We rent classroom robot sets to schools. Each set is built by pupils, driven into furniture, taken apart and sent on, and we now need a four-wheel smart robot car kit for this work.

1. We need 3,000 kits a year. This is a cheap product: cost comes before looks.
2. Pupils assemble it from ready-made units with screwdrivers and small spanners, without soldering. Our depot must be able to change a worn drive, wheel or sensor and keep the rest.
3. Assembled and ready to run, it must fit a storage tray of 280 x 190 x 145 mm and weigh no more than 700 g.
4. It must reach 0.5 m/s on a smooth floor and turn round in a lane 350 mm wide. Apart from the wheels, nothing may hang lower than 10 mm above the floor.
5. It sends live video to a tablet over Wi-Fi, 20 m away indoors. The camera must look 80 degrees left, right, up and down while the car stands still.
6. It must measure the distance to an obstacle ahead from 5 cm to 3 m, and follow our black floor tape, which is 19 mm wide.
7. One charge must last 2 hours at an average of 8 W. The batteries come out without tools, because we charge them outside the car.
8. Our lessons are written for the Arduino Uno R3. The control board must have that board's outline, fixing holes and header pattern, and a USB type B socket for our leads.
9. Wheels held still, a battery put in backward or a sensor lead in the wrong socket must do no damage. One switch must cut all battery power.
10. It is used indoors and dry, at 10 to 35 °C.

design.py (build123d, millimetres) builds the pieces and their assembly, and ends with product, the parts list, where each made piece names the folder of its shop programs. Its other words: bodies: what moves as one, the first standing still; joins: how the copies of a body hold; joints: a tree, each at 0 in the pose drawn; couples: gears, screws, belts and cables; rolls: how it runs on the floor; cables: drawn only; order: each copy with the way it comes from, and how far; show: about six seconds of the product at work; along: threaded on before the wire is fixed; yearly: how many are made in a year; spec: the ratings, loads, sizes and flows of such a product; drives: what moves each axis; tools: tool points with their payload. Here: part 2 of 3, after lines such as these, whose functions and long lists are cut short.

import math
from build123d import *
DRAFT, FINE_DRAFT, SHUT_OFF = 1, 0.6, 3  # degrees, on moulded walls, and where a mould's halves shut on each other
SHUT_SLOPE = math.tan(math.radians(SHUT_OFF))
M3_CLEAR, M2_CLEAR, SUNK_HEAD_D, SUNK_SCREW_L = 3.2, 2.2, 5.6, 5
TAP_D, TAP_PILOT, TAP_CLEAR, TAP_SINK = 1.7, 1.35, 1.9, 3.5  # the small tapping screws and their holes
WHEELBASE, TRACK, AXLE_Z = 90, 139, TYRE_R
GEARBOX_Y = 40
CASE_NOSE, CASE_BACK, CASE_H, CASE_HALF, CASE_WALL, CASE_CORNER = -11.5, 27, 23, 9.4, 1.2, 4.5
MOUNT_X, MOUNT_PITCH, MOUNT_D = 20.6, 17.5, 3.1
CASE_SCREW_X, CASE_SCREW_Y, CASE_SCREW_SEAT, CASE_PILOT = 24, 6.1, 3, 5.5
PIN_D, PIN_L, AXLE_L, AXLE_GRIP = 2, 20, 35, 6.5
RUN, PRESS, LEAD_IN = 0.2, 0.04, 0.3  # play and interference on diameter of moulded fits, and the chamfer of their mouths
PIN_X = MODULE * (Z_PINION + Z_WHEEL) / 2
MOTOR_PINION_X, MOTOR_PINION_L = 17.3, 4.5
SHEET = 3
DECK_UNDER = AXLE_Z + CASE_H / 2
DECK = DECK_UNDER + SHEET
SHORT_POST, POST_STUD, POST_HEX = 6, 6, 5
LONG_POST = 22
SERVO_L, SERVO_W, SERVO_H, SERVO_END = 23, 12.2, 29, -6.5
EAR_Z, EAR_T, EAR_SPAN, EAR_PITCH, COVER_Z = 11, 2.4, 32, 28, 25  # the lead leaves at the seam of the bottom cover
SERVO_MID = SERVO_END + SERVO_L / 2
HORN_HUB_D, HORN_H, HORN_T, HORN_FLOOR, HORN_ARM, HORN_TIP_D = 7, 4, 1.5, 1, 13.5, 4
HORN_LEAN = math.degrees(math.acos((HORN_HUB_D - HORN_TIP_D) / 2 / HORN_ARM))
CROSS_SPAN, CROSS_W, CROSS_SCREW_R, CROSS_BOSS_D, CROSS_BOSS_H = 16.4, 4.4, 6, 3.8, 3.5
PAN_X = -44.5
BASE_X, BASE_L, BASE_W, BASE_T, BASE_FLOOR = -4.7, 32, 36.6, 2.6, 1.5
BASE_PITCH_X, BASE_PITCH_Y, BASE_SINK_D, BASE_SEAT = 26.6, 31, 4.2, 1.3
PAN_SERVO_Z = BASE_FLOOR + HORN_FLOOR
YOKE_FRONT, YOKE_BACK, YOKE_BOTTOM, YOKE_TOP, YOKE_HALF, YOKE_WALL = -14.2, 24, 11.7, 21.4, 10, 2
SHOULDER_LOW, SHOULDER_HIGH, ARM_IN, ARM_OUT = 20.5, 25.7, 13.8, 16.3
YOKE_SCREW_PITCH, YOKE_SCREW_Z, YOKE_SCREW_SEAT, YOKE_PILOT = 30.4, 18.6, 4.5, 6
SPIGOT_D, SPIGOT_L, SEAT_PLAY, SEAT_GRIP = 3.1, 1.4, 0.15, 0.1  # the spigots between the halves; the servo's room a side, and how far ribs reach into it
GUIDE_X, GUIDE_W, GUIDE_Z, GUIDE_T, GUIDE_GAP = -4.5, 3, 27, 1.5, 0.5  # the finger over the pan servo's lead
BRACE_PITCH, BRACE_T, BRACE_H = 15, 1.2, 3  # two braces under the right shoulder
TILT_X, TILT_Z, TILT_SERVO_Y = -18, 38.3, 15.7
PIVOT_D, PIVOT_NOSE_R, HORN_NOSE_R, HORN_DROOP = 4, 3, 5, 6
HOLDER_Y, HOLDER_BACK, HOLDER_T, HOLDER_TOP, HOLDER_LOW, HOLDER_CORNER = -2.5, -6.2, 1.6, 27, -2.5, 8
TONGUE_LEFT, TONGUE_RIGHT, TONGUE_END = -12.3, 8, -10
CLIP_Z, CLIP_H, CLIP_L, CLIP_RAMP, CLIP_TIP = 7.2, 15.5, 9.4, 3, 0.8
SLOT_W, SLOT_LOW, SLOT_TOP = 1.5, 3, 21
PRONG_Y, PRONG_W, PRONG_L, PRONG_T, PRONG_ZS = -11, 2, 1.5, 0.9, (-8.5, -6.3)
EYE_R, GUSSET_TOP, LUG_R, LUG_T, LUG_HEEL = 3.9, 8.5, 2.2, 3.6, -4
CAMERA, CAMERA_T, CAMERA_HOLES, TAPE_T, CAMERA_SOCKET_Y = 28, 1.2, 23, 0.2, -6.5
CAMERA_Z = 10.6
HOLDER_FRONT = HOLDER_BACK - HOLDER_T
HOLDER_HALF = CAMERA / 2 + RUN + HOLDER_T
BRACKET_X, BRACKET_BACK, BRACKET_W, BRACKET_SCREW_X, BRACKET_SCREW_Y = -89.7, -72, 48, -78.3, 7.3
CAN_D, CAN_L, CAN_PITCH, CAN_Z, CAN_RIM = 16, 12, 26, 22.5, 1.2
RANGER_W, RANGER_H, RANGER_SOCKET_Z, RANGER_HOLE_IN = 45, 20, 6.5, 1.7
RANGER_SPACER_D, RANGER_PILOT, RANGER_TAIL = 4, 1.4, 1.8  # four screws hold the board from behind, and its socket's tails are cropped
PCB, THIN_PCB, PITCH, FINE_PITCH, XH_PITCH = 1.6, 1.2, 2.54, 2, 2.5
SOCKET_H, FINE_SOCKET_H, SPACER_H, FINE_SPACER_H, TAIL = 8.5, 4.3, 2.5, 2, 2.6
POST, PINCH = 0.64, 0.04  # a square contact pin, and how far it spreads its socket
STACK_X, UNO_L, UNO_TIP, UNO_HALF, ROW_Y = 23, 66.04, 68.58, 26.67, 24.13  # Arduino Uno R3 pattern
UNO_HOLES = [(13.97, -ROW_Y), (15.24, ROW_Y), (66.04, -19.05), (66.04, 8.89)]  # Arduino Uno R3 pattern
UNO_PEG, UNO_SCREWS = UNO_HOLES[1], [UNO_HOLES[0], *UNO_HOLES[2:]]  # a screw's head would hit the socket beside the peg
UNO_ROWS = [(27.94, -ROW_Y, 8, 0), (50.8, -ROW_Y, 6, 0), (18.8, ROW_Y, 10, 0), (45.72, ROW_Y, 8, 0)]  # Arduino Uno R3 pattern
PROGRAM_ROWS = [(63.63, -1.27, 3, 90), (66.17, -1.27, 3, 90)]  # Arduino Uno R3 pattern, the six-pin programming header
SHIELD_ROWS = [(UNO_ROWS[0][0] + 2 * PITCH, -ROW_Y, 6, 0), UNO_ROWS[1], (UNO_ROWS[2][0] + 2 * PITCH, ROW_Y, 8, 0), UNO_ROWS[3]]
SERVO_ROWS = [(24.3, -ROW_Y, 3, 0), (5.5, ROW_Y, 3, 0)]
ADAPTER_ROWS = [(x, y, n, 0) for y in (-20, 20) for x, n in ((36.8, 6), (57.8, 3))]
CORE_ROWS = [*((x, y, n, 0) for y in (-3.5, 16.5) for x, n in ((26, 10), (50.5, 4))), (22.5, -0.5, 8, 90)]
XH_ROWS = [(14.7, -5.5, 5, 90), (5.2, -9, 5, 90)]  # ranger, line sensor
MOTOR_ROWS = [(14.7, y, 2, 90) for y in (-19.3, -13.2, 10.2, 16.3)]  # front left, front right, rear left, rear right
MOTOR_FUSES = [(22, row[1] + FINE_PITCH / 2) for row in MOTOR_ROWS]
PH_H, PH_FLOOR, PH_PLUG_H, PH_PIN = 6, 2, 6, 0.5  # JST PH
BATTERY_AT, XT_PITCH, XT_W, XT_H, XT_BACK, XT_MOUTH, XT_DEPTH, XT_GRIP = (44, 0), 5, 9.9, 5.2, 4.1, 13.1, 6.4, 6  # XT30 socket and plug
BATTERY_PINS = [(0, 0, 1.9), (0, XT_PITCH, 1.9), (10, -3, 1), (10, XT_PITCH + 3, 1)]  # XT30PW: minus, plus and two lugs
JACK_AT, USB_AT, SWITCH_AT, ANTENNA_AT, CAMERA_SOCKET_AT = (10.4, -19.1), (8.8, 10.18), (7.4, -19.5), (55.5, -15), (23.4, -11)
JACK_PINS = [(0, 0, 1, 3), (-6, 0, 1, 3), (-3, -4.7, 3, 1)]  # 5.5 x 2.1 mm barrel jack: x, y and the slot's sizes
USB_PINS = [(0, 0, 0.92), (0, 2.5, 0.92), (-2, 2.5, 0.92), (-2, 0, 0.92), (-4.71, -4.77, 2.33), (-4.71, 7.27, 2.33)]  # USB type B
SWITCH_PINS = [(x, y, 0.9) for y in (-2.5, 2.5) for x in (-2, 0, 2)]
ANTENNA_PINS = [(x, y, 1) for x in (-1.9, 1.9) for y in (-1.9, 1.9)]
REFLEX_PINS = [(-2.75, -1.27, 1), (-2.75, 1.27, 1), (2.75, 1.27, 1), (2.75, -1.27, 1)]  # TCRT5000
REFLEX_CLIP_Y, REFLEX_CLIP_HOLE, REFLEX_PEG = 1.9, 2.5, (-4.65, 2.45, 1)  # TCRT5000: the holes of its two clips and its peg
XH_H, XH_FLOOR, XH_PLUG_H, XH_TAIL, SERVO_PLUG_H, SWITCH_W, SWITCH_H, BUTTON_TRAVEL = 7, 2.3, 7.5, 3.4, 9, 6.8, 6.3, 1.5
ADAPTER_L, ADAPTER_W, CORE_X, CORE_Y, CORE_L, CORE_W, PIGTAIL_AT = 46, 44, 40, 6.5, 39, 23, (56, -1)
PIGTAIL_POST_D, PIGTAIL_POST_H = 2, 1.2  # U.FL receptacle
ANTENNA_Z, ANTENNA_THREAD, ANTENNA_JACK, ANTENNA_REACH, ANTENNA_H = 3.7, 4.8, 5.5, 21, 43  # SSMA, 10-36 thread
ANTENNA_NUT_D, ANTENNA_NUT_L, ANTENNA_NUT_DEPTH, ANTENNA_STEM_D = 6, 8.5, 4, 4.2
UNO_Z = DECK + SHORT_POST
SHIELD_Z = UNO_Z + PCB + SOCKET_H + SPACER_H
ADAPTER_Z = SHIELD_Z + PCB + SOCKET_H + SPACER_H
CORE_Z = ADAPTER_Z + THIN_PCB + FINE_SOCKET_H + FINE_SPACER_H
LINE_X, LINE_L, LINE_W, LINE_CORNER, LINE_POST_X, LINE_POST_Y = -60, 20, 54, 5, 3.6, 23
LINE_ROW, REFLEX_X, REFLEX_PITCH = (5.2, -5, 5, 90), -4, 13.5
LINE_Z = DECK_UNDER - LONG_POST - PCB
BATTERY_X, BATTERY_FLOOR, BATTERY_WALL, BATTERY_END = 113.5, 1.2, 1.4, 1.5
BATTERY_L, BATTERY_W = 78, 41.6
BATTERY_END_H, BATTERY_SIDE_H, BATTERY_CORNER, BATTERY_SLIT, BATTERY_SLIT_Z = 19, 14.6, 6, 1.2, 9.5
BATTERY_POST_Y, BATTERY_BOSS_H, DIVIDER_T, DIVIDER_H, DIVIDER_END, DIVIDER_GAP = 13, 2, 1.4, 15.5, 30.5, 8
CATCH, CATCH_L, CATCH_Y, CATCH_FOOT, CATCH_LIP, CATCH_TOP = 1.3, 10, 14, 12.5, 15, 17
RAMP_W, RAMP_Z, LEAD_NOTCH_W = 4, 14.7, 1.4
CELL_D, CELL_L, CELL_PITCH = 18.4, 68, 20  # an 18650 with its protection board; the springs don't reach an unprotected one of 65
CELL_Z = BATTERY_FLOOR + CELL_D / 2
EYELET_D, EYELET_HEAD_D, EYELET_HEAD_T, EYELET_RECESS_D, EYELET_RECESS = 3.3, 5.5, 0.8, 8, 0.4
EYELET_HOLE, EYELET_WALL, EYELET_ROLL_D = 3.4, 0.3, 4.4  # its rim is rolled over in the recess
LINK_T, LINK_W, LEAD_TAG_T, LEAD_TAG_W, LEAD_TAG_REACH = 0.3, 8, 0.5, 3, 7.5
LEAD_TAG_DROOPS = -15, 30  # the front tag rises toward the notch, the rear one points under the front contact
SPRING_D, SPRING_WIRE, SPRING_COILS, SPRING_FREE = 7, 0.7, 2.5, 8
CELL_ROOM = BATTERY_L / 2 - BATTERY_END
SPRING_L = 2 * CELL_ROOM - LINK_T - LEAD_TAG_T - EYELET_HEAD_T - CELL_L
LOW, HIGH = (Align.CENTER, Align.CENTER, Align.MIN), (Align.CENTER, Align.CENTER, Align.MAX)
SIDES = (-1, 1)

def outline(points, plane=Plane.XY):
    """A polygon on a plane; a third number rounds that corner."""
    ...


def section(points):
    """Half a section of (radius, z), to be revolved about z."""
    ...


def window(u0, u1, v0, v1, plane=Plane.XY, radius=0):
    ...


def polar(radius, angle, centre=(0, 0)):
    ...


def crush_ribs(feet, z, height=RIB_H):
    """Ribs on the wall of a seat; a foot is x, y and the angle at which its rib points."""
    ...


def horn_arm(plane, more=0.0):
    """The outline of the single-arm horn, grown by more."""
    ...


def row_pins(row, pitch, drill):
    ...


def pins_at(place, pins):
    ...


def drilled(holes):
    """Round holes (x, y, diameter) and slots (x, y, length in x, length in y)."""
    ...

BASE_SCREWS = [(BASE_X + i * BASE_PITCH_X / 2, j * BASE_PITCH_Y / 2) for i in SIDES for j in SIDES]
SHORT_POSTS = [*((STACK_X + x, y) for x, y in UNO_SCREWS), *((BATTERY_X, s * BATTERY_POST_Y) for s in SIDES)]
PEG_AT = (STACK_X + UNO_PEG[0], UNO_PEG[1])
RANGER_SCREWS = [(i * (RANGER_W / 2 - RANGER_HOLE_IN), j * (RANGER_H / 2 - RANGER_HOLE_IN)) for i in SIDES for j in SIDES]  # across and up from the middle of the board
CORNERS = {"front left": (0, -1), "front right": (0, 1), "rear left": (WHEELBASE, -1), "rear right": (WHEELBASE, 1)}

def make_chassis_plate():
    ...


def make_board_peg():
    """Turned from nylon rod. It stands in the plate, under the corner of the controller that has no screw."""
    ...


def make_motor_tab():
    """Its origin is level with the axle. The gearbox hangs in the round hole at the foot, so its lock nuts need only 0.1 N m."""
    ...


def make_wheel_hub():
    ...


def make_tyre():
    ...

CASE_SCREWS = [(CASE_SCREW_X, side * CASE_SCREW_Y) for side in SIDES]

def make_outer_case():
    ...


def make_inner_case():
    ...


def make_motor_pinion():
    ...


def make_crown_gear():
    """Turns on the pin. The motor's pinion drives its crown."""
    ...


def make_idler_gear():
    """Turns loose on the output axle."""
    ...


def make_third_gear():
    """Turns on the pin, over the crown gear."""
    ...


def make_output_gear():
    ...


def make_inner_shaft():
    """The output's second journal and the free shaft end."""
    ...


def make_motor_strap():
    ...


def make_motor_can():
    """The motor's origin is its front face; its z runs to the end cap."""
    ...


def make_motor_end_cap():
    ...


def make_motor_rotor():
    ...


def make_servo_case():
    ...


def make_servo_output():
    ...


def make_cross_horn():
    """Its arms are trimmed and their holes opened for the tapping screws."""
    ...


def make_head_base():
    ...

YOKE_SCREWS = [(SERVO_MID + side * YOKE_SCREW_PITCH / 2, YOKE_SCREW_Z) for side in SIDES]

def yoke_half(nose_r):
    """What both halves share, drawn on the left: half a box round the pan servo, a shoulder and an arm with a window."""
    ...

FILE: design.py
def make_left_yoke():
    with BuildPart() as yoke:
        add(yoke_half(PIVOT_NOSE_R))
        with Locations(Plane.XZ.offset(ARM_OUT)), Locations((TILT_X, TILT_Z)):
            Cylinder(PIVOT_D / 2, 2.3, align=LOW)
        chamfer(yoke.edges().group_by(Axis.Y)[0], LEAD_IN)
        with Locations(Plane.XZ), Locations(*YOKE_SCREWS):
            Cone(SPIGOT_D / 2 + 0.05, SPIGOT_D / 2 + 0.03, SPIGOT_L + RUN, align=LOW, mode=Mode.SUBTRACT)
            Cylinder(TAP_CLEAR / 2, YOKE_SCREW_SEAT, align=LOW, mode=Mode.SUBTRACT)
            with Locations((0, 0, YOKE_SCREW_SEAT)):
                Cone(TAP_SINK / 2 - 0.05, TAP_SINK / 2 + 0.05, YOKE_HALF - YOKE_SCREW_SEAT, align=LOW, mode=Mode.SUBTRACT)
    return yoke.part


def make_right_yoke():
    """The tilt horn is pressed between crush ribs into a rimmed recess."""
    floor = TILT_SERVO_Y + HORN_FLOOR - HORN_T
    seat = Plane((TILT_X, -floor, TILT_Z), x_dir=Vector(1, 0, 0).rotate(Axis.Y, HORN_DROOP), z_dir=(0, -1, 0))
    with BuildPart() as yoke:
        add(yoke_half(HORN_NOSE_R))
        extrude(horn_arm(seat.offset(ARM_IN - floor), 1.1), amount=floor - ARM_IN + HORN_T)
        extrude(horn_arm(seat, -PRESS / 2), amount=HORN_T, mode=Mode.SUBTRACT)
        flanks = [(*polar(size / 2 - PRESS / 2, side * HORN_LEAN, (x, 0)), side * HORN_LEAN + 180) for side in SIDES
                  for x, size in ((HORN_ARM / 2, (HORN_HUB_D + HORN_TIP_D) / 2), (HORN_ARM, HORN_TIP_D))]
        extrude(seat * crush_ribs(flanks, 0), amount=HORN_T - LEAD_IN)
        with Locations(seat):
            Cylinder((HORN_HUB_D - PRESS) / 2, 2 * HORN_H, mode=Mode.SUBTRACT)
        # A finger keeps the pan servo's lead in the trough beside that servo, and two braces stiffen the shoulder
        extrude(window(GUIDE_X - GUIDE_W / 2, GUIDE_X + GUIDE_W / 2, GUIDE_Z, GUIDE_Z + GUIDE_T, Plane.XZ.offset(ARM_IN)), amount=SERVO_W / 2 + GUIDE_GAP - ARM_IN, taper=DRAFT)
        brace = [(-YOKE_HALF, SHOULDER_LOW - BRACE_H), (-YOKE_HALF, SHOULDER_LOW + 0.5), (-YOKE_HALF - BRACE_H, SHOULDER_LOW + BRACE_H)]
        for side in SIDES:
            extrude(outline(brace, Plane.YZ.offset(SERVO_MID + side * BRACE_PITCH / 2)), amount=BRACE_T / 2, both=True)
        # A spigot round each screw finds its socket in the left half
        with BuildPart(mode=Mode.PRIVATE) as spigot:
            Cone(SPIGOT_D / 2 - 0.02, SPIGOT_D / 2, SPIGOT_L, align=HIGH)
            chamfer(spigot.edges().group_by(Axis.Z)[0], LEAD_IN)
        with Locations(Plane.XZ), Locations(*YOKE_SCREWS):
            add(spigot.part)
            Cylinder(TAP_PILOT / 2, 2 * YOKE_PILOT, mode=Mode.SUBTRACT)
            with Locations((0, 0, YOKE_PILOT)):
                Cone(TAP_SINK / 2 - 0.3, TAP_SINK / 2 - 0.2, YOKE_HALF - YOKE_PILOT, align=LOW, mode=Mode.SUBTRACT)
        mirror(about=Plane.XZ, mode=Mode.REPLACE)
    return yoke.part


LUG_Y = TILT_SERVO_Y - EAR_Z - EAR_T
LUG_HOLES = [SERVO_MID + side * EAR_PITCH / 2 for side in SIDES]


def make_camera_holder():
    left, right, back = HOLDER_Y - HOLDER_HALF, HOLDER_Y + HOLDER_HALF, Plane.YZ.offset(HOLDER_BACK)
    front = Plane((HOLDER_FRONT, 0, 0), x_dir=(0, -1, 0), z_dir=(-1, 0, 0))
    with BuildPart() as holder:
        extrude(outline([(left, -EYE_R), (left + HOLDER_T, -EYE_R), (left + HOLDER_T, HOLDER_LOW), (TONGUE_LEFT, HOLDER_LOW), (TONGUE_LEFT, TONGUE_END, 1),
                         (TONGUE_RIGHT, TONGUE_END, 1),
                         (TONGUE_RIGHT, HOLDER_LOW, 1), (right, HOLDER_LOW, 1), (right, HOLDER_TOP, HOLDER_CORNER), (left, HOLDER_TOP, HOLDER_CORNER)], back),
                amount=-HOLDER_T)
        # Two wings with lead-in ramps, each beside a slot that lets it spring, and a ledge place the 28 x 28 mm camera board on its tape
        wall, tip = CAMERA / 2 + RUN, HOLDER_FRONT - CLIP_L
        clip = [(HOLDER_FRONT, wall), (tip + CLIP_RAMP, wall + 0.1), (tip, HOLDER_HALF - 0.15 - CLIP_TIP), (tip, HOLDER_HALF - 0.15), (HOLDER_FRONT, HOLDER_HALF)]
        for side in SIDES:
            with BuildPart():
                extrude(outline([(x, HOLDER_Y + side * y) for x, y in clip], Plane.XY.offset(CLIP_Z)), amount=CLIP_H / 2, both=True)
                extrude(window(-CAMERA, CAMERA, CLIP_Z - CLIP_H / 2, CLIP_Z + CLIP_H / 2, front), amount=CLIP_L, taper=DRAFT, mode=Mode.INTERSECT)
            extrude(window(*sorted(HOLDER_Y + side * y for y in (wall, wall - SLOT_W)), SLOT_LOW, SLOT_TOP, back), amount=-HOLDER_T, mode=Mode.SUBTRACT)
        ledge = CAMERA_Z - CAMERA / 2
        extrude(window(-HOLDER_Y - 3, -HOLDER_Y + 3, ledge - HOLDER_T, ledge, front), amount=2.8)
        # Two prongs of a lead clip at the foot of the tongue
        for z in PRONG_ZS:
            extrude(window(-PRONG_Y - PRONG_W / 2, -PRONG_Y + PRONG_W / 2, z - PRONG_T / 2, z + PRONG_T / 2, front), amount=PRONG_L)
        # Gusset with the eye that runs on the left yoke's pin
        with BuildPart():
            with BuildSketch(Plane.XZ):
                add(outline([(HOLDER_BACK, -EYE_R), polar(EYE_R - 0.1, -88), polar(EYE_R - 0.1, 50), (HOLDER_BACK, GUSSET_TOP)]))
                Circle(EYE_R - 0.1)
                Circle((PIVOT_D + RUN) / 2, mode=Mode.SUBTRACT)
            extrude(amount=-left)
            extrude(window(left, left + HOLDER_T, -CAMERA, CAMERA, back), amount=EYE_R - HOLDER_BACK, taper=FINE_DRAFT, mode=Mode.INTERSECT)
        # Lugs for the servo's ears, 28 mm apart
        low, high = LUG_HOLES
        roots = {low: [(HOLDER_BACK, low + LUG_R + 0.15), (HOLDER_BACK, TONGUE_END), (LUG_HEEL, low - LUG_R - 0.1)],
                 high: [(HOLDER_BACK, HOLDER_TOP - 3), (HOLDER_BACK, high - LUG_R - 0.15)]}
        for z, root in roots.items():
            with BuildPart():
                with BuildSketch(Plane.XZ):
                    add(outline([*root, polar(LUG_R, -89, (0, z)), polar(LUG_R, 89 if z == low else 60, (0, z))]))
                    with Locations((0, z)):
                        Circle(LUG_R)
                        Circle(TAP_PILOT / 2, mode=Mode.SUBTRACT)
                extrude(amount=2 * LUG_T, both=True)
                extrude(window(LUG_Y - LUG_T, LUG_Y + 0.04, -CAMERA, CAMERA, back), amount=LUG_R - HOLDER_BACK, taper=FINE_DRAFT, mode=Mode.INTERSECT)
    return holder.part


def make_camera_tape():
    with BuildPart() as tape:
        Box(20, 20, TAPE_T, align=HIGH)
    return tape.part


def make_camera_board():
    """The camera's origin is the middle of its back; z looks ahead and y is up."""
    with BuildPart() as board:
        with BuildSketch():
            RectangleRounded(CAMERA, CAMERA, 1)
            with GridLocations(CAMERA_HOLES, CAMERA_HOLES, 2, 2):
                Circle(1, mode=Mode.SUBTRACT)
        extrude(amount=CAMERA_T)
        extrude(window(-CAMERA / 2 + 1.5, -3.5, -8.5, 5, Plane.XY.offset(CAMERA_T)), amount=0.9)
        for x, y in ((-1, 10.5), (-3, 10.5), (-5, 10.5), (-7, 7.5), (7, 4.5), (2, -6), (2, -7.8)):
            with Locations((x, y, CAMERA_T)):
                Box(1, 1.6 if y > 10 else 1, 0.6, align=LOW)
        with Locations((-11, 7.3, CAMERA_T)):
            Box(1.6, 3.2, 1.6, align=LOW)
    return board.part


def make_camera_lens():
    with BuildPart() as lens:
        with Locations((0, 0, CAMERA_T)):
            Box(5.6, 5.6, 3, align=LOW)
        with Locations((0, 0, CAMERA_T + 3)):
            Cone(1.2, 1.9, 0.8, align=HIGH, mode=Mode.SUBTRACT)
    return lens.part


def make_camera_socket():
    """Five ways at 1 mm pitch; its mouth looks along x."""
    with BuildPart() as socket:
        Box(4.2, 7, 2.9, align=LOW)
        extrude(window(-2.8, 2.8, 0.5, 2.4, Plane.YZ.offset(-1.1)), amount=4, mode=Mode.SUBTRACT)
    return socket.part


def make_camera_plug():
    with BuildPart() as plug:
        extrude(window(-2.8 - PINCH / 2, 2.8 + PINCH / 2, 0.5, 2.4, Plane.YZ.offset(-1.1)), amount=3.2)
        extrude(window(-3.4, 3.4, 0.3, 2.6, Plane.YZ.offset(2.1)), amount=0.9)
    return plug.part


# Ranger; its origin is the middle of the board's front, z looks ahead and y is up

RANGER_ROW = (1.5 * XH_PITCH, RANGER_SOCKET_Z, 4, 180)


def make_ranger_board():
    with BuildPart() as board:
        Box(RANGER_W, RANGER_H, THIN_PCB, align=HIGH)
        with Locations((0, -1.5, -THIN_PCB)), GridLocations(15, 0, 3, 1):
            Box(9.9, 3.9, 1.5, align=HIGH)
        corners = [(x, y, TAP_CLEAR) for x, y in RANGER_SCREWS]
        extrude(drilled(corners + row_pins(RANGER_ROW, XH_PITCH, 0.95)), amount=-THIN_PCB, mode=Mode.SUBTRACT)
    return board.part


def make_ranger_can():
    r = CAN_D / 2
    with BuildPart() as can:
        revolve(section([(0, 0), (r + 0.5, 0), (r + 0.5, CAN_RIM), (r, CAN_RIM), (r, CAN_L, 0.5), (r - 1.2, CAN_L), (r - 1.2, CAN_L - 0.8), (0, CAN_L - 0.8)]), Axis.Z)
    return can.part


def make_ranger_spacer():
    with BuildPart() as spacer:
        revolve(window(TAP_CLEAR / 2, RANGER_SPACER_D / 2, 0, CAN_RIM, Plane.XZ), Axis.Z)
    return spacer.part


def make_ranger_mesh():
    r = CAN_D / 2 - 1.2
    with BuildPart() as mesh:
        with BuildSketch(Plane.XY.offset(CAN_L - 0.8)):
            Circle(r)
            with Locations(*[place for place in GridLocations(1.4, 1.4, 9, 9).local_locations if place.position.length < r - 0.9]):
                Rectangle(0.9, 0.9, mode=Mode.SUBTRACT)
        extrude(amount=0.3)
    return mesh.part


# Boards

UNO_OUTLINE = [(0, -UNO_HALF), (UNO_L, -UNO_HALF), (UNO_L, -ROW_Y), (UNO_TIP, -21.59), (UNO_TIP, 11.18), (UNO_L, 13.72), (UNO_L, 25.15),
               (UNO_L - 1.52, UNO_HALF), (0, UNO_HALF)]
REFLEX_AT = [(REFLEX_X, k * REFLEX_PITCH) for k in (-1, 0, 1)]
SHIELD_BOX, ADAPTER_BOX = (0, UNO_L, -UNO_HALF, UNO_HALF), (UNO_L - ADAPTER_L, UNO_L, -ADAPTER_W / 2, ADAPTER_W / 2)
LINE_BOX, LINE_HOLES = (-LINE_L / 2, LINE_L / 2, -LINE_W / 2, LINE_W / 2), [(LINE_POST_X, side * LINE_POST_Y) for side in SIDES]


def rows_pins(rows, pitch=PITCH, drill=1.0):
    return [pin for row in rows for pin in row_pins(row, pitch, drill)]


def bare_board(shape, thickness, holes):
    with BuildPart() as board:
        extrude(shape, amount=thickness)
        extrude(drilled(holes), amount=thickness, mode=Mode.SUBTRACT)
    return board.part


def make_controller_board():
    return bare_board(outline(UNO_OUTLINE), PCB,
                      [(x, y, M3_CLEAR) for x, y in UNO_HOLES] + rows_pins(UNO_ROWS + PROGRAM_ROWS) + pins_at(JACK_AT, JACK_PINS) + pins_at(USB_AT, USB_PINS))


def make_driver_board():
    holes = rows_pins(SHIELD_ROWS + SERVO_ROWS + ADAPTER_ROWS) + rows_pins(XH_ROWS, XH_PITCH, 0.95) + rows_pins(MOTOR_ROWS, FINE_PITCH, 0.8)
    return bare_board(window(*SHIELD_BOX, radius=1), PCB, holes + pins_at(BATTERY_AT, BATTERY_PINS) + pins_at(SWITCH_AT, SWITCH_PINS))


def make_radio_adapter():
    return bare_board(window(*ADAPTER_BOX, radius=1), THIN_PCB, rows_pins(ADAPTER_ROWS) + rows_pins(CORE_ROWS, FINE_PITCH, 0.8) + pins_at(ANTENNA_AT, ANTENNA_PINS))


def make_line_sensor_board():
    sensor = [*REFLEX_PINS, REFLEX_PEG, *[(0, side * REFLEX_CLIP_Y, REFLEX_CLIP_HOLE) for side in SIDES]]
    holes = [(x, y, M3_CLEAR) for x, y in LINE_HOLES] + row_pins(LINE_ROW, XH_PITCH, 0.95) + [pin for place in REFLEX_AT for pin in pins_at(place, sensor)]
    return bare_board(window(*LINE_BOX, radius=LINE_CORNER), PCB, holes)


def make_radio_core():
    with BuildPart() as core:
        with Locations((CORE_X, CORE_Y)):
            Box(CORE_L, CORE_W, THIN_PCB, align=LOW)
        with Locations((*PIGTAIL_AT, THIN_PCB)):
            Cylinder(PIGTAIL_POST_D / 2, PIGTAIL_POST_H, align=LOW)
    return core.part


def make_radio_chip():
    with BuildPart() as chip:
        Box(11, 11, 0.9, align=LOW)
    return chip.part


def make_pigtail_plug():
    with BuildPart() as plug:
        Cylinder(1.4, 1.8, align=LOW)
        extrude(window(-0.8, 0.8, 0.3, 1.8, Plane.YZ), amount=3.5)
        Cylinder((PIGTAIL_POST_D - PINCH) / 2, PIGTAIL_POST_H + 0.1, align=LOW, mode=Mode.SUBTRACT)
    return plug.part


# Connectors. The origin of each pin socket, header, servo plug and XH part is pin 1 on the face of its board, and its row runs along x

def pin_socket(count, pitch=PITCH, height=SOCKET_H, pin=POST):
    with BuildPart() as socket:
        extrude(window(-pitch / 2, (count - 0.5) * pitch, -pitch / 2, pitch / 2), amount=height)
        with Locations(*[(k * pitch, 0) for k in range(count)]):
            Box(pin, pin / 2, TAIL, align=HIGH)
            with Locations((0, 0, height)):
                Box(pin - PINCH, pin - PINCH, 0.8 * height, align=HIGH, mode=Mode.SUBTRACT)
    return socket.part


def pin_header(count, pitch=PITCH, height=SPACER_H, pin=POST, reach=6.0, tail=TAIL):
    with BuildPart() as header:
        extrude(window(-pitch / 2, (count - 0.5) * pitch, -pitch / 2, pitch / 2), amount=height)
        with Locations(*[(k * pitch, 0, -tail) for k in range(count)]):
            Box(pin, pin, tail + height + reach, align=LOW)
    return header.part


def make_pin_socket(count):
    return pin_socket(count)


def make_pin_header(count):
    return pin_header(count)


def make_core_socket(count):
    return pin_socket(count, FINE_PITCH, FINE_SOCKET_H, 0.5)


def make_core_pins(count):
    return pin_header(count, FINE_PITCH, FINE_SPACER_H, 0.5, reach=3.2, tail=0)


def make_servo_plug():
    with BuildPart() as plug:
        extrude(window(-PITCH / 2, 2.5 * PITCH, -PITCH / 2, PITCH / 2, Plane.XY.offset(SPACER_H)), amount=SERVO_PLUG_H)
        with Locations(*[(k * PITCH, 0, SPACER_H) for k in range(3)]):
            Box(POST - PINCH, POST - PINCH, 6.5, align=LOW, mode=Mode.SUBTRACT)
            with Locations((0, -PITCH / 2, 3)):
                Box(1.2, 0.8, 4.5, align=LOW, mode=Mode.SUBTRACT)
    return plug.part


def xh_mouth(count, z):
    """The room that a JST XH plug takes in its socket."""
    return window(-1.6, (count - 1) * XH_PITCH + 1.6, -2.6, 1.55, Plane.XY.offset(z))


def make_xh_socket(count, tail=XH_TAIL):
    last = (count - 1) * XH_PITCH
    with BuildPart() as socket:
        extrude(window(-2.45, last + 2.45, -3.4, 2.35), amount=XH_H)
        extrude(xh_mouth(count, XH_FLOOR), amount=XH_H, mode=Mode.SUBTRACT)
        with Locations((0, 2, XH_H), (last, 2, XH_H)):
            Box(1.2, 2, 3.5, align=HIGH, mode=Mode.SUBTRACT)
        with Locations(*[(k * XH_PITCH, 0, -tail) for k in range(count)]):
            Box(POST, POST, tail + XH_H - 0.5, align=LOW)
    return socket.part


def make_ranger_socket():
    return make_xh_socket(4, RANGER_TAIL)


def make_xh_plug(count):
    with BuildPart() as plug:
        extrude(xh_mouth(count, XH_FLOOR), amount=XH_PLUG_H)
        extrude(window(-2.4, (count - 1) * XH_PITCH + 2.4, -2.6, 1.55, Plane.XY.offset(XH_H)), amount=XH_FLOOR + XH_PLUG_H - XH_H)
        for x in (0, (count - 1) * XH_PITCH):
            extrude(window(x - 0.5, x + 0.5, 1.5, 2.3, Plane.XY.offset(XH_H - 3.3)), amount=XH_FLOOR + XH_PLUG_H - XH_H + 3.3)
        with Locations(*[(k * XH_PITCH, 0) for k in range(count)]):
            Box(POST - PINCH, POST - PINCH, XH_H, align=LOW, mode=Mode.SUBTRACT)
    return plug.part


def ph_mouth():
    """The room that a two-way JST PH plug takes in its socket."""
    return window(-1.3, FINE_PITCH + 1.3, -2.1, 1.1, Plane.XY.offset(PH_FLOOR))


def make_motor_socket():
    with BuildPart() as socket:
        extrude(window(-1.95, FINE_PITCH + 1.95, -2.8, 1.7), amount=PH_H)
        extrude(ph_mouth(), amount=PH_H, mode=Mode.SUBTRACT)
        with Locations(*[(k * FINE_PITCH, 0, -XH_TAIL) for k in (0, 1)]):
            Box(PH_PIN, PH_PIN, XH_TAIL + PH_H - 0.5, align=LOW)
    return socket.part


def make_motor_plug():
    with BuildPart() as plug:
        extrude(ph_mouth(), amount=PH_PLUG_H)
        with Locations(*[(k * FINE_PITCH, 0) for k in (0, 1)]):
            Box(PH_PIN - PINCH, PH_PIN - PINCH, PH_H, align=LOW, mode=Mode.SUBTRACT)
    return plug.part


def make_motor_fuse():
    with BuildPart() as fuse:
        Box(3.2, 4.5, 0.8, align=LOW)
    return fuse.part


def leads(pins):
    """The legs of a part, a little smaller than their holes."""
    return drilled([(x, y, *[size - 0.3 for size in sizes]) for x, y, *sizes in pins])


XT_POLES = [(k * XT_PITCH, XT_H / 2) for k in (0, 1)]


def xt_section(x, inset):
    """The section of an XT30 at x, keyed by two bevels on the minus side."""
    left, right, low, high, key = (XT_PITCH - XT_W) / 2 + inset, (XT_PITCH + XT_W) / 2 - inset, inset, XT_H - inset, 1.1
    return outline([(left + key, low), (right, low), (right, high), (left + key, high), (left, high - key), (left, low + key)], Plane.YZ.offset(x))


def make_battery_socket():
    """Its mouth looks along x."""
    with BuildPart() as socket:
        extrude(xt_section(XT_BACK, 0), amount=XT_MOUTH - XT_BACK)
        extrude(xt_section(XT_MOUTH, 0.6), amount=-XT_DEPTH, mode=Mode.SUBTRACT)
        with Locations(Plane.YZ.offset(-1)), Locations(*XT_POLES):
            Cylinder(1, XT_MOUTH, align=LOW)
        extrude(leads(BATTERY_PINS), amount=XT_H / 2, both=True)
        for x, y, _ in BATTERY_PINS[2:]:
            with Locations((x, y + math.copysign(0.3, -y), XT_H / 2)):
                Box(2, 1.4, 1.6)
    return socket.part


def make_battery_plug():
    with BuildPart() as plug:
        extrude(xt_section(XT_MOUTH, 0.6), amount=-XT_DEPTH)
        extrude(xt_section(XT_MOUTH, 0.1), amount=XT_GRIP)
        with Locations(Plane.YZ.offset(XT_MOUTH)), Locations(*XT_POLES):
            Cylinder(1 - PINCH / 2, XT_DEPTH, align=HIGH, mode=Mode.SUBTRACT)
    return plug.part


def make_power_jack():
    mouth, axis = -13.7, 5.9
    with BuildPart() as jack:
        extrude(window(mouth, mouth + 3.5, -4.5, 4.5), amount=10.4)
        extrude(window(mouth, 0.6, -4.5, 4.5), amount=axis)
        extrude(window(-4.2, -1.8, -5.05, -4), amount=3)
        with Locations(Plane.YZ.offset(mouth)), Locations((0, axis)):
            Cylinder(3.6, 14, align=LOW)
            Cylinder(3.15, 9.5, align=LOW, mode=Mode.SUBTRACT)
            with Locations((0, 0, 1.5)):
                Cylinder(1, 8, align=LOW)
        extrude(leads(JACK_PINS), amount=-TAIL)
    return jack.part


def make_usb_socket():
    mouth, middle = Plane.YZ.offset(-15), 1.25
    with BuildPart() as socket:
        extrude(window(middle - 6, middle + 6, 0, 10.6, mouth, 0.5), amount=16.4)
        extrude(outline([(middle + y, z) for y, z in ((-4.2, 1.6), (4.2, 1.6), (4.2, 7.8), (2.6, 9.4), (-2.6, 9.4), (-4.2, 7.8))], mouth), amount=9, mode=Mode.SUBTRACT)
        extrude(window(middle - 2.8, middle + 2.8, 3.9, 7.1, mouth.offset(1)), amount=8)
        extrude(leads(USB_PINS), amount=-TAIL)
    return socket.part


def make_power_switch():
    with BuildPart() as switch:
        Box(SWITCH_W, SWITCH_W, SWITCH_H, align=LOW)
        with Locations((0, 0, SWITCH_H)):
            Box(4.3, 4.3, 2 + BUTTON_TRAVEL, align=HIGH, mode=Mode.SUBTRACT)
        extrude(leads(SWITCH_PINS), amount=-TAIL)
    return switch.part


def make_power_button():
    with BuildPart() as button:
        with Locations((0, 0, SWITCH_H - 2)):
            Box(4.2, 4.2, 4.8, align=LOW)
        fillet(button.edges().group_by(Axis.Z)[-1], 0.4)
    return button.part


def make_reflex_sensor():
    with BuildPart() as sensor:
        extrude(outline([(-5.1, 0), (5.1, 0), (5.1, 3.5), (4.2, 6), (-4.2, 6), (-5.1, 3.5)], Plane.XZ), amount=2.9, both=True)
        extrude(leads(REFLEX_PINS), amount=-TAIL)
        # The peg, and two clips whose barbs spring out behind the board
        x, y, hole = REFLEX_PEG
        extrude(leads([(x, -y, hole)]), amount=-1)
        edge = REFLEX_CLIP_Y + REFLEX_CLIP_HOLE / 2 - 0.25
        clip = [(edge - 0.7, 0), (edge, 0), (edge, -PCB), (edge + 0.5, -PCB), (edge - 0.2, -PCB - 1.2), (edge - 0.7, -PCB - 1.2)]
        for side in SIDES:
            extrude(outline([(side * u, z) for u, z in clip], Plane.YZ), amount=0.6, both=True)
    return sensor.part


def make_reflex_lens():
    with BuildPart() as lens:
        revolve(section([(0, 6), (1.5, 6), (1.5, 7.2, 1.1), (0, 7.2)]), Axis.Z)
    return lens.part


def make_antenna_jack():
    with BuildPart() as jack:
        Box(ANTENNA_JACK, ANTENNA_JACK, 2 * ANTENNA_Z, align=LOW)
        Box(ANTENNA_JACK + 1, ANTENNA_JACK + 1, 1, align=LOW)
        with Locations(Plane.YZ), Locations((0, ANTENNA_Z)):
            Cylinder(ANTENNA_THREAD / 2, 8.5, align=LOW)
        extrude(leads(ANTENNA_PINS), amount=-TAIL)
    return jack.part


ANTENNA_NUT = 4.5  # from the middle of the jack to the mouth of the antenna's nut


def make_antenna_nut():
    """It turns on the antenna's stem and draws the stem's collar against the jack, while the whip stays upright."""
    outer, thread_r, stem, collar = ANTENNA_NUT_D / 2, ANTENNA_THREAD / 2, (ANTENNA_STEM_D + RUN) / 2, ANTENNA_NUT_DEPTH + 1.5
    with BuildPart() as nut:
        revolve(outline([(0, thread_r), (ANTENNA_NUT_DEPTH, thread_r), (ANTENNA_NUT_DEPTH, thread_r + 0.15), (collar, thread_r + 0.15), (collar, stem),
                         (ANTENNA_NUT_L, stem), (ANTENNA_NUT_L, outer, 0.4), (0, outer, 0.3)]), Axis.X)
    return nut.part


def make_antenna():
    """Its origin is the mouth of its nut."""
    stem, collar = ANTENNA_STEM_D / 2, ANTENNA_NUT_DEPTH + 1.5
    with BuildPart() as antenna:
        revolve(outline([(ANTENNA_NUT_DEPTH, 0), (ANTENNA_REACH, 0), (ANTENNA_REACH, stem), (collar, stem), (collar, ANTENNA_THREAD / 2 + 0.1),
                         (ANTENNA_NUT_DEPTH, ANTENNA_THREAD / 2 + 0.1)]), Axis.X)
        with BuildPart(mode=Mode.PRIVATE) as whip:
            revolve(section([(0, -3.6), (2.75, -3.6, 0.3), (2, ANTENNA_H, 1.5), (0, ANTENNA_H)]), Axis.Z)
        with Locations((ANTENNA_REACH, 0)):
            add(whip.part)
    return antenna.part


# Battery

CELL_XS = [side * CELL_PITCH / 2 for side in SIDES]
CATCHES = [(side, end * CATCH_Y) for side in SIDES for end in SIDES]
PLUS_ENDS = [(CELL_XS[0], 1, LEAD_TAG_T + EYELET_HEAD_T), (CELL_XS[1], -1, LINK_T + EYELET_HEAD_T)]  # x, the end, and how far the contact stands proud
LEAD_NOTCH_Y = CELL_ROOM - 0.4 - LEAD_NOTCH_W / 2


def flared(middle, width, height, plane):
    """A trapezoid of that width at its top, whose sides lean out toward the floor at the shut-off angle."""
    top, foot = width / 2, width / 2 + height * SHUT_SLOPE
    return outline([(middle - foot, 0), (middle + foot, 0), (middle + top, height), (middle - top, height)], plane)


def catch_relief(side, y):
    """The room under a catch. It widens toward its window in the floor."""
    inner = BATTERY_W / 2 - BATTERY_WALL
    room = [(inner - 2.5 - CATCH_LIP * SHUT_SLOPE, 0), (inner + 0.25, 0), (inner + 0.1, CATCH_FOOT), (inner - CATCH, CATCH_LIP), (inner - 2.5, CATCH_LIP)]
    with BuildPart() as relief:
        extrude(outline([(side * x, z) for x, z in room], Plane.XZ.offset(-y)), amount=CATCH_L, both=True)
        extrude(flared(y, CATCH_L, CATCH_LIP, Plane.YZ), amount=BATTERY_W, both=True, mode=Mode.INTERSECT)
    return relief.part


def ramp_relief(x, end):
    """The room under a ramp. It widens toward its window in the floor."""
    room = [(CELL_ROOM - 3 - RAMP_Z * SHUT_SLOPE, 0), (CELL_ROOM + 0.27, 0), (CELL_ROOM + 0.1, RAMP_Z), (CELL_ROOM - 3, RAMP_Z)]
    with BuildPart() as relief:
        extrude(outline([(end * y, z) for y, z in room], Plane.YZ.offset(x)), amount=RAMP_W, both=True)
        extrude(flared(x, RAMP_W, RAMP_Z, Plane.XZ), amount=BATTERY_L, both=True, mode=Mode.INTERSECT)
    return relief.part

def make_battery_holder():
    x, y, inner = BATTERY_W / 2, BATTERY_L / 2, BATTERY_W / 2 - BATTERY_WALL
    with BuildPart() as holder:
        extrude(window(-x - 0.15, x + 0.15, -y - 0.15, y + 0.15), amount=BATTERY_END_H, taper=FINE_DRAFT)
        # Rounded end walls, and lower sides with a raised tongue for each catch and a slit at each corner that lets them spring
        extrude(outline([(-x - 0.2, -1), (x + 0.2, -1), (x + 0.2, BATTERY_END_H, BATTERY_CORNER), (-x - 0.2, BATTERY_END_H, BATTERY_CORNER)], Plane.XZ),
                amount=BATTERY_L, both=True, mode=Mode.INTERSECT)
        room = Plane.XY.offset(BATTERY_END_H).reverse()
        extrude(window(-inner - 0.1, inner + 0.1, -CELL_ROOM - 0.12, CELL_ROOM + 0.12, room), amount=BATTERY_END_H - BATTERY_FLOOR, taper=FINE_DRAFT, mode=Mode.SUBTRACT)
        end = CELL_ROOM - 0.5
        half = [(end + 0.3, BATTERY_END_H), (end + 0.1, BATTERY_SLIT_Z), (end - BATTERY_SLIT + 0.1, BATTERY_SLIT_Z), (end - BATTERY_SLIT, BATTERY_SIDE_H, 0.8)]
        extrude(outline([*half, *[(-u, *rest) for u, *rest in half[::-1]]], Plane.YZ), amount=BATTERY_W, both=True, mode=Mode.SUBTRACT)
        # The far front slit is wider, and pinches the two leads; the side wall below it ties the end wall against the springs
        notch = [(LEAD_NOTCH_Y + side * (LEAD_NOTCH_W / 2 + more), z) for side, more, z in
                 ((-1, 0, BATTERY_SLIT_Z), (1, 0, BATTERY_SLIT_Z), (1, 0.2, BATTERY_END_H), (-1, 0.2, BATTERY_END_H))]
        extrude(outline(notch, Plane.YZ), amount=-BATTERY_W, mode=Mode.SUBTRACT)
        # Two catches on each side wall hold its cell down; the floor is open under them
        catch = [(x - 0.05, CATCH_FOOT), (inner, CATCH_FOOT), (inner - CATCH, CATCH_LIP), (inner - CATCH + 0.05, CATCH_LIP + 0.3), (inner, CATCH_TOP),
                 (x - 0.1, CATCH_TOP)]
        for side, catch_y in CATCHES:
            extrude(outline([(side * u, v) for u, v in catch], Plane.XZ.offset(-catch_y)), amount=CATCH_L / 2, both=True)
            add(catch_relief(side, catch_y), mode=Mode.SUBTRACT)
        # A ramp over each plus contact leads the cell's button onto it
        for cell_x, side, proud in PLUS_ENDS:
            ramp = [(CELL_ROOM + 0.5, RAMP_Z), (CELL_ROOM - proud, RAMP_Z), (CELL_ROOM - proud + 0.02, RAMP_Z + 0.5), (CELL_ROOM + 0.2, BATTERY_END_H),
                    (CELL_ROOM + 0.5, BATTERY_END_H)]
            extrude(outline([(side * u, v) for u, v in ramp], Plane.YZ.offset(cell_x)), amount=RAMP_W / 2, both=True)
            add(ramp_relief(cell_x, side), mode=Mode.SUBTRACT)
        # The wall between the cells keeps each under its catches. It is broken at the bosses for two ISO 7046 M3 screws
        near, far = BATTERY_POST_Y - DIVIDER_GAP / 2, BATTERY_POST_Y + DIVIDER_GAP / 2
        for start, stop in ((-DIVIDER_END, -far), (-near, near), (far, DIVIDER_END)):
            extrude(window(-DIVIDER_T / 2, DIVIDER_T / 2, start, stop, Plane.XY.offset(BATTERY_FLOOR)), amount=DIVIDER_H - BATTERY_FLOOR, taper=FINE_DRAFT)
        with Locations(*[(0, side * BATTERY_POST_Y) for side in SIDES]):
            Cylinder(DIVIDER_GAP / 2 + 0.5, BATTERY_BOSS_H, align=LOW)
            with Locations((0, 0, BATTERY_BOSS_H)):
                CounterSinkHole(M3_CLEAR / 2, SUNK_HEAD_D / 2, BATTERY_BOSS_H, 90)
        # Holes for the contact eyelets, each in a round recess
        for side in SIDES:
            with Locations(*[Plane((cell_x, side * y, CELL_Z), z_dir=(0, side, 0)) for cell_x in CELL_XS]):
                Cylinder(EYELET_HOLE / 2, 3 * BATTERY_END, mode=Mode.SUBTRACT)
                Cylinder(EYELET_RECESS_D / 2, 2 * EYELET_RECESS, mode=Mode.SUBTRACT)
    return holder.part


def make_link_strip():
    """Joins the two cells in series."""
    with BuildPart() as strip:
        with BuildSketch():
            SlotCenterToCenter(CELL_PITCH, LINK_W)
        extrude(amount=LINK_T)
        extrude(drilled([(x, 0, EYELET_D + RUN) for x in CELL_XS]), amount=LINK_T, mode=Mode.SUBTRACT)
    return strip.part


def make_lead_tag():
    """Lies under a lead eyelet. Its lead is soldered on before it goes into the holder."""
    with BuildPart() as tag:
        with BuildSketch():
            Circle(LINK_W / 2)
            with Locations((LEAD_TAG_REACH / 2, 0)):
                SlotCenterToCenter(LEAD_TAG_REACH, LEAD_TAG_W)
        extrude(amount=LEAD_TAG_T)
        extrude(drilled([(0, 0, EYELET_D + RUN), (LEAD_TAG_REACH, 0, 1.2)]), amount=LEAD_TAG_T, mode=Mode.SUBTRACT)
    return tag.part


def make_contact_eyelet(grip):
    """As it is rolled over a wall of that thickness. Its head is a plus contact, or the pilot in a spring's end coil."""
    r, head, roll = EYELET_D / 2, EYELET_HEAD_D / 2, EYELET_ROLL_D / 2
    with BuildPart() as eyelet:
        revolve(section([(0, 0), (r - EYELET_WALL, 0), (r - EYELET_WALL, -grip - EYELET_WALL, EYELET_WALL), (roll, -grip - EYELET_WALL), (roll, -grip), (r, -grip),
                         (r, 0), (head, 0), (head, EYELET_HEAD_T, 0.3), (0, EYELET_HEAD_T)]), Axis.Z)
    return eyelet.part


def make_cell_spring():
    with BuildPart() as spring:
        revolve(window(SPRING_D / 2 - SPRING_WIRE, SPRING_D / 2, 0, SPRING_L, Plane.XZ), Axis.Z)
    return spring.part


def make_cell():
    r = CELL_D / 2
    with BuildPart() as cell:
        revolve(section([(0, 0), (r, 0, 0.5), (r, CELL_L - 1.2, 0.5), (3.3, CELL_L - 1.2), (3.3, CELL_L), (0, CELL_L)]), Axis.Z)
    return cell.part


# Standard parts

def cross_recess(top, size):
    with BuildSketch(Plane.XY.offset(top)) as sketch:
        Rectangle(size, size / 4)
        Rectangle(size / 4, size)
    return sketch.sketch


def pan_screw(d, length, head_d, head_h, point, point_d):
    with BuildPart() as screw:
        revolve(section([(0, -length), (point_d / 2, -length), (d / 2, point - length), (d / 2, 0), (head_d / 2, 0), (head_d / 2, head_h, 0.55 * head_h),
                         (0, head_h)]), Axis.Z)
        extrude(cross_recess(head_h, head_d / 2), amount=-head_h / 2, mode=Mode.SUBTRACT)
    return screw.part


def make_m3_screw(length):
    return pan_screw(3, length, 5.6, 2.4, 0.35, 2.3)


def make_m2_screw(length):
    return pan_screw(2, length, 4, 1.6, 0.25, 1.5)


def make_tapping_screw(length):
    return pan_screw(TAP_D, length, 3.2, 1.4, 1.35, 0.3)


def make_countersunk_screw():
    with BuildPart() as screw:
        revolve(section([(0, -SUNK_SCREW_L), (1.2, -SUNK_SCREW_L), (1.5, 0.3 - SUNK_SCREW_L), (1.5, 1.5 - SUNK_HEAD_D / 2), (SUNK_HEAD_D / 2, 0), (0, 0)]), Axis.Z)
        extrude(cross_recess(0, SUNK_HEAD_D / 2), amount=-1.1, mode=Mode.SUBTRACT)
    return screw.part


def make_nut(d, flats, height):
    with BuildPart() as nut:
        with BuildSketch():
            RegularPolygon(flats / 2, 6, major_radius=False)
        extrude(amount=height)
        revolve(section([(d / 2, 0), (flats / 2, 0), (0.6 * flats, 0.06 * flats), (0.6 * flats, height - 0.06 * flats), (flats / 2, height), (d / 2, height)]),
                Axis.Z, mode=Mode.INTERSECT)
    return nut.part


def make_lock_nut():
    """The gearboxes shake, so their nuts have a nylon insert."""
    with BuildPart() as nut:
        add(make_nut(3, 5.5, 2.4))
        revolve(section([(1.5, 2.4), (2.6, 2.4), (2.6, 4, 0.4), (1.5, 4)]), Axis.Z)
    return nut.part


def make_standoff(length):
    """Male and female M3; it stands on z = 0 with its stud below."""
    with BuildPart() as post:
        with BuildSketch():
            RegularPolygon(POST_HEX / 2, 6, major_radius=False)
        extrude(amount=length)
        Cylinder(1.5, POST_STUD, align=HIGH)
        chamfer(post.edges().group_by(Axis.Z)[0], 0.35)
        with Locations((0, 0, length)):
            Cylinder(1.5, 5.2, align=HIGH, mode=Mode.SUBTRACT)
    return post.part


def make_steel_pin(length):
    with BuildPart() as pin:
        Cylinder(PIN_D / 2, length, align=LOW)
        chamfer(pin.edges().filter_by(GeomType.CIRCLE), LEAD_IN)
    return pin.part


# Places

FLIP = Rot(180, 0, 0)
AHEAD = Location(Plane((0, 0, 0), x_dir=(0, -1, 0), z_dir=(-1, 0, 0)))  # z looks ahead, y up
GEARBOXES = [Pos(x, side * GEARBOX_Y, AXLE_Z) * Rot(-90 * side, 0, 0) for x, side in CORNERS.values()]
WHEELS = [Pos(x, side * TRACK / 2, AXLE_Z) * Rot(-90 * side, 0, 0) for x, side in CORNERS.values()]
MOTOR = Location(Plane((CASE_BACK, 0, 0), x_dir=(0, 1, 0), z_dir=(1, 0, 0)))
PAN = Pos(PAN_X, 0, DECK)
TILT = PAN * Pos(TILT_X, 0, TILT_Z)
PAN_SERVO = PAN * Pos(0, 0, PAN_SERVO_Z)
TILT_SERVO = TILT * Location(Plane((0, TILT_SERVO_Y, 0), x_dir=(0, 0, 1), z_dir=(0, -1, 0)))
TILT_SPLINE = TILT_SERVO * Rot(0, 0, -90 - HORN_DROOP)
CAMERA_PLACE = TILT * Pos(HOLDER_FRONT - TAPE_T, HOLDER_Y, CAMERA_Z) * AHEAD
RANGER = Pos(BRACKET_X + SHEET + CAN_RIM, 0, CAN_Z) * AHEAD
BATTERY = Pos(BATTERY_X, 0, UNO_Z)
UNO_TOP, SHIELD_TOP, ADAPTER_TOP = Pos(STACK_X, 0, UNO_Z + PCB), Pos(STACK_X, 0, SHIELD_Z + PCB), Pos(STACK_X, 0, ADAPTER_Z + THIN_PCB)
SHIELD, ADAPTER, CORE, LINE = Pos(STACK_X, 0, SHIELD_Z), Pos(STACK_X, 0, ADAPTER_Z), Pos(STACK_X, 0, CORE_Z), Pos(LINE_X, 0, LINE_Z)


def on_rows(face, rows, count=None, under=False):
    """The places of the connectors on those rows of a board, or only of those with so many pins."""
    return [face * Pos(x, y) * Rot(0, 0, angle) * (FLIP if under else Pos()) for x, y, pins, angle in rows if count in (None, pins)]


SOCKETS = {n: on_rows(UNO_TOP, UNO_ROWS, n) + on_rows(SHIELD_TOP, ADAPTER_ROWS, n) for n in (10, 8, 6, 3)}
HEADERS = {n: on_rows(SHIELD, SHIELD_ROWS, n, True) + on_rows(ADAPTER, ADAPTER_ROWS, n, True) + on_rows(SHIELD_TOP, SERVO_ROWS, n)
           + on_rows(UNO_TOP, PROGRAM_ROWS, n) for n in (8, 6, 3)}
MOTOR_PORTS = on_rows(SHIELD_TOP, MOTOR_ROWS)
XH4 = on_rows(RANGER * Pos(0, 0, -THIN_PCB), [RANGER_ROW], under=True)
XH5 = on_rows(SHIELD_TOP, XH_ROWS, 5) + on_rows(LINE * Pos(0, 0, PCB), [LINE_ROW])
XT30, ANTENNA = SHIELD_TOP * Pos(*BATTERY_AT), ADAPTER_TOP * Pos(*ANTENNA_AT) * Pos(ANTENNA_NUT, 0, ANTENNA_Z)
CAMERA_SOCKETS = [CAMERA_PLACE * Pos(-CAMERA_SOCKET_Y, CAMERA / 2 - 3.5, CAMERA_T) * Rot(0, 0, 90), ADAPTER_TOP * Pos(*CAMERA_SOCKET_AT) * Rot(0, 0, 180)]
REFLEXES = [LINE * Pos(x, y) * FLIP for x, y in REFLEX_AT]
# The near eyelets sit on the link strip, the far ones on the lead tags. The front cell's plus points to the far end, the rear cell's to the near end
NEAR_END, FAR_END = BATTERY * Pos(0, -CELL_ROOM, CELL_Z) * Rot(-90, 0, 0), BATTERY * Pos(0, CELL_ROOM, CELL_Z) * Rot(90, 0, 0)
EYELETS = [NEAR_END * Pos(x, 0, LINK_T) for x in CELL_XS] + [FAR_END * Pos(x, 0, LEAD_TAG_T) for x in CELL_XS]
LEAD_TAGS = [FAR_END * Pos(x, 0) * Rot(0, 0, 180 + droop) for x, droop in zip(CELL_XS, LEAD_TAG_DROOPS)]
SPRINGS = [EYELETS[k] for k in (0, 3)]

if __name__ == "__main__":
    tab, hub, tyre = make_motor_tab(), make_wheel_hub(), make_tyre()
    outer_case, inner_case, strap = make_outer_case(), make_inner_case(), make_motor_strap()
    can, end_cap, rotor, pinion = make_motor_can(), make_motor_end_cap(), make_motor_rotor(), make_motor_pinion()
    crown, idler, third, output, inner_shaft = make_crown_gear(), make_idler_gear(), make_third_gear(), make_output_gear(), make_inner_shaft()
    gear_pin, axle, servo_case, servo_output = make_steel_pin(PIN_L), make_steel_pin(AXLE_L), make_servo_case(), make_servo_output()
    m3, m2, tapping = {n: make_m3_screw(n) for n in (6, 12, 30)}, {n: make_m2_screw(n) for n in (5, 10)}, {n: make_tapping_screw(n) for n in (6, 10)}
    m3_nut, lock_nut, m2_nut, countersunk = make_nut(3, 5.5, 2.4), make_lock_nut(), make_nut(2, 4, 1.6), make_countersunk_screw()
    short_post, long_post = make_standoff(SHORT_POST), make_standoff(LONG_POST)
    sockets, headers = {n: make_pin_socket(n) for n in SOCKETS}, {n: make_pin_header(n) for n in HEADERS}
    core_sockets, core_pins = {n: make_core_socket(n) for n in (10, 8, 4)}, {n: make_core_pins(n) for n in (10, 8, 4)}
    xh_socket, xh_plugs = make_xh_socket(5), {n: make_xh_plug(n) for n in (4, 5)}
    motor_socket, motor_plug, motor_fuse = make_motor_socket(), make_motor_plug(), make_motor_fuse()
    servo_plug, camera_socket, camera_plug, radio_chip = make_servo_plug(), make_camera_socket(), make_camera_plug(), make_radio_chip()
    ranger_can, ranger_mesh, reflex, reflex_lens = make_ranger_can(), make_ranger_mesh(), make_reflex_sensor(), make_reflex_lens()
    link_eyelet, lead_eyelet = (make_contact_eyelet(BATTERY_END - EYELET_RECESS + strip) for strip in (LINK_T, LEAD_TAG_T))
    lead_tag, spring, cell, ranger_spacer = make_lead_tag(), make_cell_spring(), make_cell(), make_ranger_spacer()
    assembly = Compound(children=[
        Pos(0, 0, DECK_UNDER) * make_chassis_plate(),  # Chassis plate-1
        *[Pos(x + MOUNT_X, side * GEARBOX_Y, AXLE_Z) * Rot(90, 0, 0) * Pos(0, 0, z) * tab for x, side in CORNERS.values() for z in (CASE_HALF, -CASE_HALF - SHEET)],  # Motor tab
        *[box * outer_case for box in GEARBOXES],  # Outer case
        *[box * FLIP * inner_case for box in GEARBOXES],  # Inner case
        *[box * Pos(x, y, -CASE_SCREW_SEAT) * FLIP * tapping[10] for box in GEARBOXES for x, y in CASE_SCREWS],  # Case screw
        *[box * MOTOR * can for box in GEARBOXES],  # Motor can
        *[box * MOTOR * end_cap for box in GEARBOXES],  # Motor end cap
        *[box * MOTOR * rotor for box in GEARBOXES],  # Motor rotor
        *[box * strap for box in GEARBOXES],  # Motor strap
        *[box * Pos(MOTOR_PINION_X, 0, 0) * Rot(0, 90, 0) * pinion for box in GEARBOXES],  # Motor pinion
        *[box * Pos(PIN_X, 0, -PIN_L / 2) * gear_pin for box in GEARBOXES],  # Gear pin
        *[box * Pos(PIN_X, 0, 0) * crown for box in GEARBOXES],  # Crown gear
        *[box * idler for box in GEARBOXES],  # Idler gear
        *[box * Pos(PIN_X, 0, 0) * third for box in GEARBOXES],  # Third gear
        *[box * output for box in GEARBOXES],  # Output gear
        *[box * Pos(0, 0, -AXLE_L / 2) * axle for box in GEARBOXES],  # Output axle
        *[box * FLIP * inner_shaft for box in GEARBOXES],  # Inner shaft
        *[box * Pos(MOUNT_X, s * MOUNT_PITCH / 2, CASE_HALF + SHEET) * m3[30] for box in GEARBOXES for s in SIDES],  # Motor screw
        *[box * Pos(MOUNT_X, s * MOUNT_PITCH / 2, -CASE_HALF - SHEET) * FLIP * Rot(0, 0, 90) * lock_nut for box in GEARBOXES for s in SIDES],  # Lock nut
        *[place * hub for place in WHEELS],  # Wheel hub
        *[place * tyre for place in WHEELS],  # Tyre
        *[Pos(x, y, DECK) * short_post for x, y in SHORT_POSTS],  # Short standoff
        *[Pos(x, y, DECK_UNDER) * FLIP * m3_nut for x, y in SHORT_POSTS],  # M3 nut
        Pos(STACK_X, 0, UNO_Z) * make_controller_board(),  # Controller board-1
        *[UNO_TOP * Pos(x, y) * m3[6] for x, y in UNO_SCREWS],  # Board screw
        Pos(*PEG_AT, DECK) * make_board_peg(),  # Board peg-1
        UNO_TOP * Pos(*JACK_AT) * make_power_jack(),  # Power jack-1
        UNO_TOP * Pos(*USB_AT) * make_usb_socket(),  # USB socket-1
        SHIELD * make_driver_board(),  # Driver board-1
        ADAPTER * make_radio_adapter(),  # Radio adapter-1
        *[place * sockets[10] for place in SOCKETS[10]],  # Socket 1x10
        *[place * sockets[8] for place in SOCKETS[8]],  # Socket 1x8
        *[place * sockets[6] for place in SOCKETS[6]],  # Socket 1x6
        *[place * sockets[3] for place in SOCKETS[3]],  # Socket 1x3
        *[place * headers[8] for place in HEADERS[8]],  # Header 1x8
        *[place * headers[6] for place in HEADERS[6]],  # Header 1x6
        *[place * headers[3] for place in HEADERS[3]],  # Header 1x3
        *[place * servo_plug for place in on_rows(SHIELD_TOP, SERVO_ROWS)],  # Servo plug
        *[place * motor_socket for place in MOTOR_PORTS],  # Motor socket
        *[place * motor_plug for place in MOTOR_PORTS],  # Motor plug
        *[SHIELD_TOP * Pos(x, y) * motor_fuse for x, y in MOTOR_FUSES],  # Motor fuse
        XH4[0] * make_ranger_socket(),  # Ranger socket-1
        *[place * xh_plugs[4] for place in XH4],  # XH4 plug
        *[place * xh_socket for place in XH5],  # XH5 socket
        *[place * xh_plugs[5] for place in XH5],  # XH5 plug
        XT30 * make_battery_socket(),  # Battery socket-1
        XT30 * make_battery_plug(),  # Battery plug-1
        SHIELD_TOP * Pos(*SWITCH_AT) * make_power_switch(),  # Power switch-1
        SHIELD_TOP * Pos(*SWITCH_AT) * make_power_button(),  # Power button-1
        *[place * core_sockets[10] for place in on_rows(ADAPTER_TOP, CORE_ROWS, 10)],  # Core socket 1x10
        *[place * core_sockets[8] for place in on_rows(ADAPTER_TOP, CORE_ROWS, 8)],  # Core socket 1x8
        *[place * core_sockets[4] for place in on_rows(ADAPTER_TOP, CORE_ROWS, 4)],  # Core socket 1x4
        CORE * make_radio_core(),  # Radio core-1
        *[place * core_pins[10] for place in on_rows(CORE, CORE_ROWS, 10, True)],  # Core pins 1x10
        *[place * core_pins[8] for place in on_rows(CORE, CORE_ROWS, 8, True)],  # Core pins 1x8
        *[place * core_pins[4] for place in on_rows(CORE, CORE_ROWS, 4, True)],  # Core pins 1x4
        *[CORE * Pos(CORE_X + x, CORE_Y, THIN_PCB) * radio_chip for x in (-10, 4)],  # Radio chip
        CORE * Pos(*PIGTAIL_AT, THIN_PCB) * make_pigtail_plug(),  # Pigtail plug-1
        ADAPTER_TOP * Pos(*ANTENNA_AT) * make_antenna_jack(),  # Antenna jack-1
        ANTENNA * make_antenna(),  # Antenna-1
        ANTENNA * make_antenna_nut(),  # Antenna nut-1
        BATTERY * make_battery_holder(),  # Battery holder-1
        *[BATTERY * Pos(0, s * BATTERY_POST_Y, BATTERY_BOSS_H) * countersunk for s in SIDES],  # Holder screw
        NEAR_END * make_link_strip(),  # Link strip-1
        *[place * lead_tag for place in LEAD_TAGS],  # Lead tag
        *[place * link_eyelet for place in EYELETS[:2]],  # Link eyelet
        *[place * lead_eyelet for place in EYELETS[2:]],  # Lead eyelet
        *[place * spring for place in SPRINGS],  # Cell spring
        *[place * Pos(0, 0, SPRING_L) * cell for place in SPRINGS],  # Cell
        PAN * make_head_base(),  # Head base-1
        *[PAN * Pos(x, y, BASE_SEAT) * m2[10] for x, y in BASE_SCREWS],  # Base screw
        *[PAN * Pos(x, y, -SHEET) * FLIP * m2_nut for x, y in BASE_SCREWS],  # M2 nut
        PAN * Pos(0, 0, BASE_FLOOR) * make_cross_horn(),  # Cross horn-1
        *[PAN * Pos(0, s * CROSS_SCREW_R, BASE_FLOOR + HORN_T) * tapping[6] for s in SIDES],  # Horn screw
        *[place * servo_case for place in (PAN_SERVO, TILT_SERVO)],  # Servo case
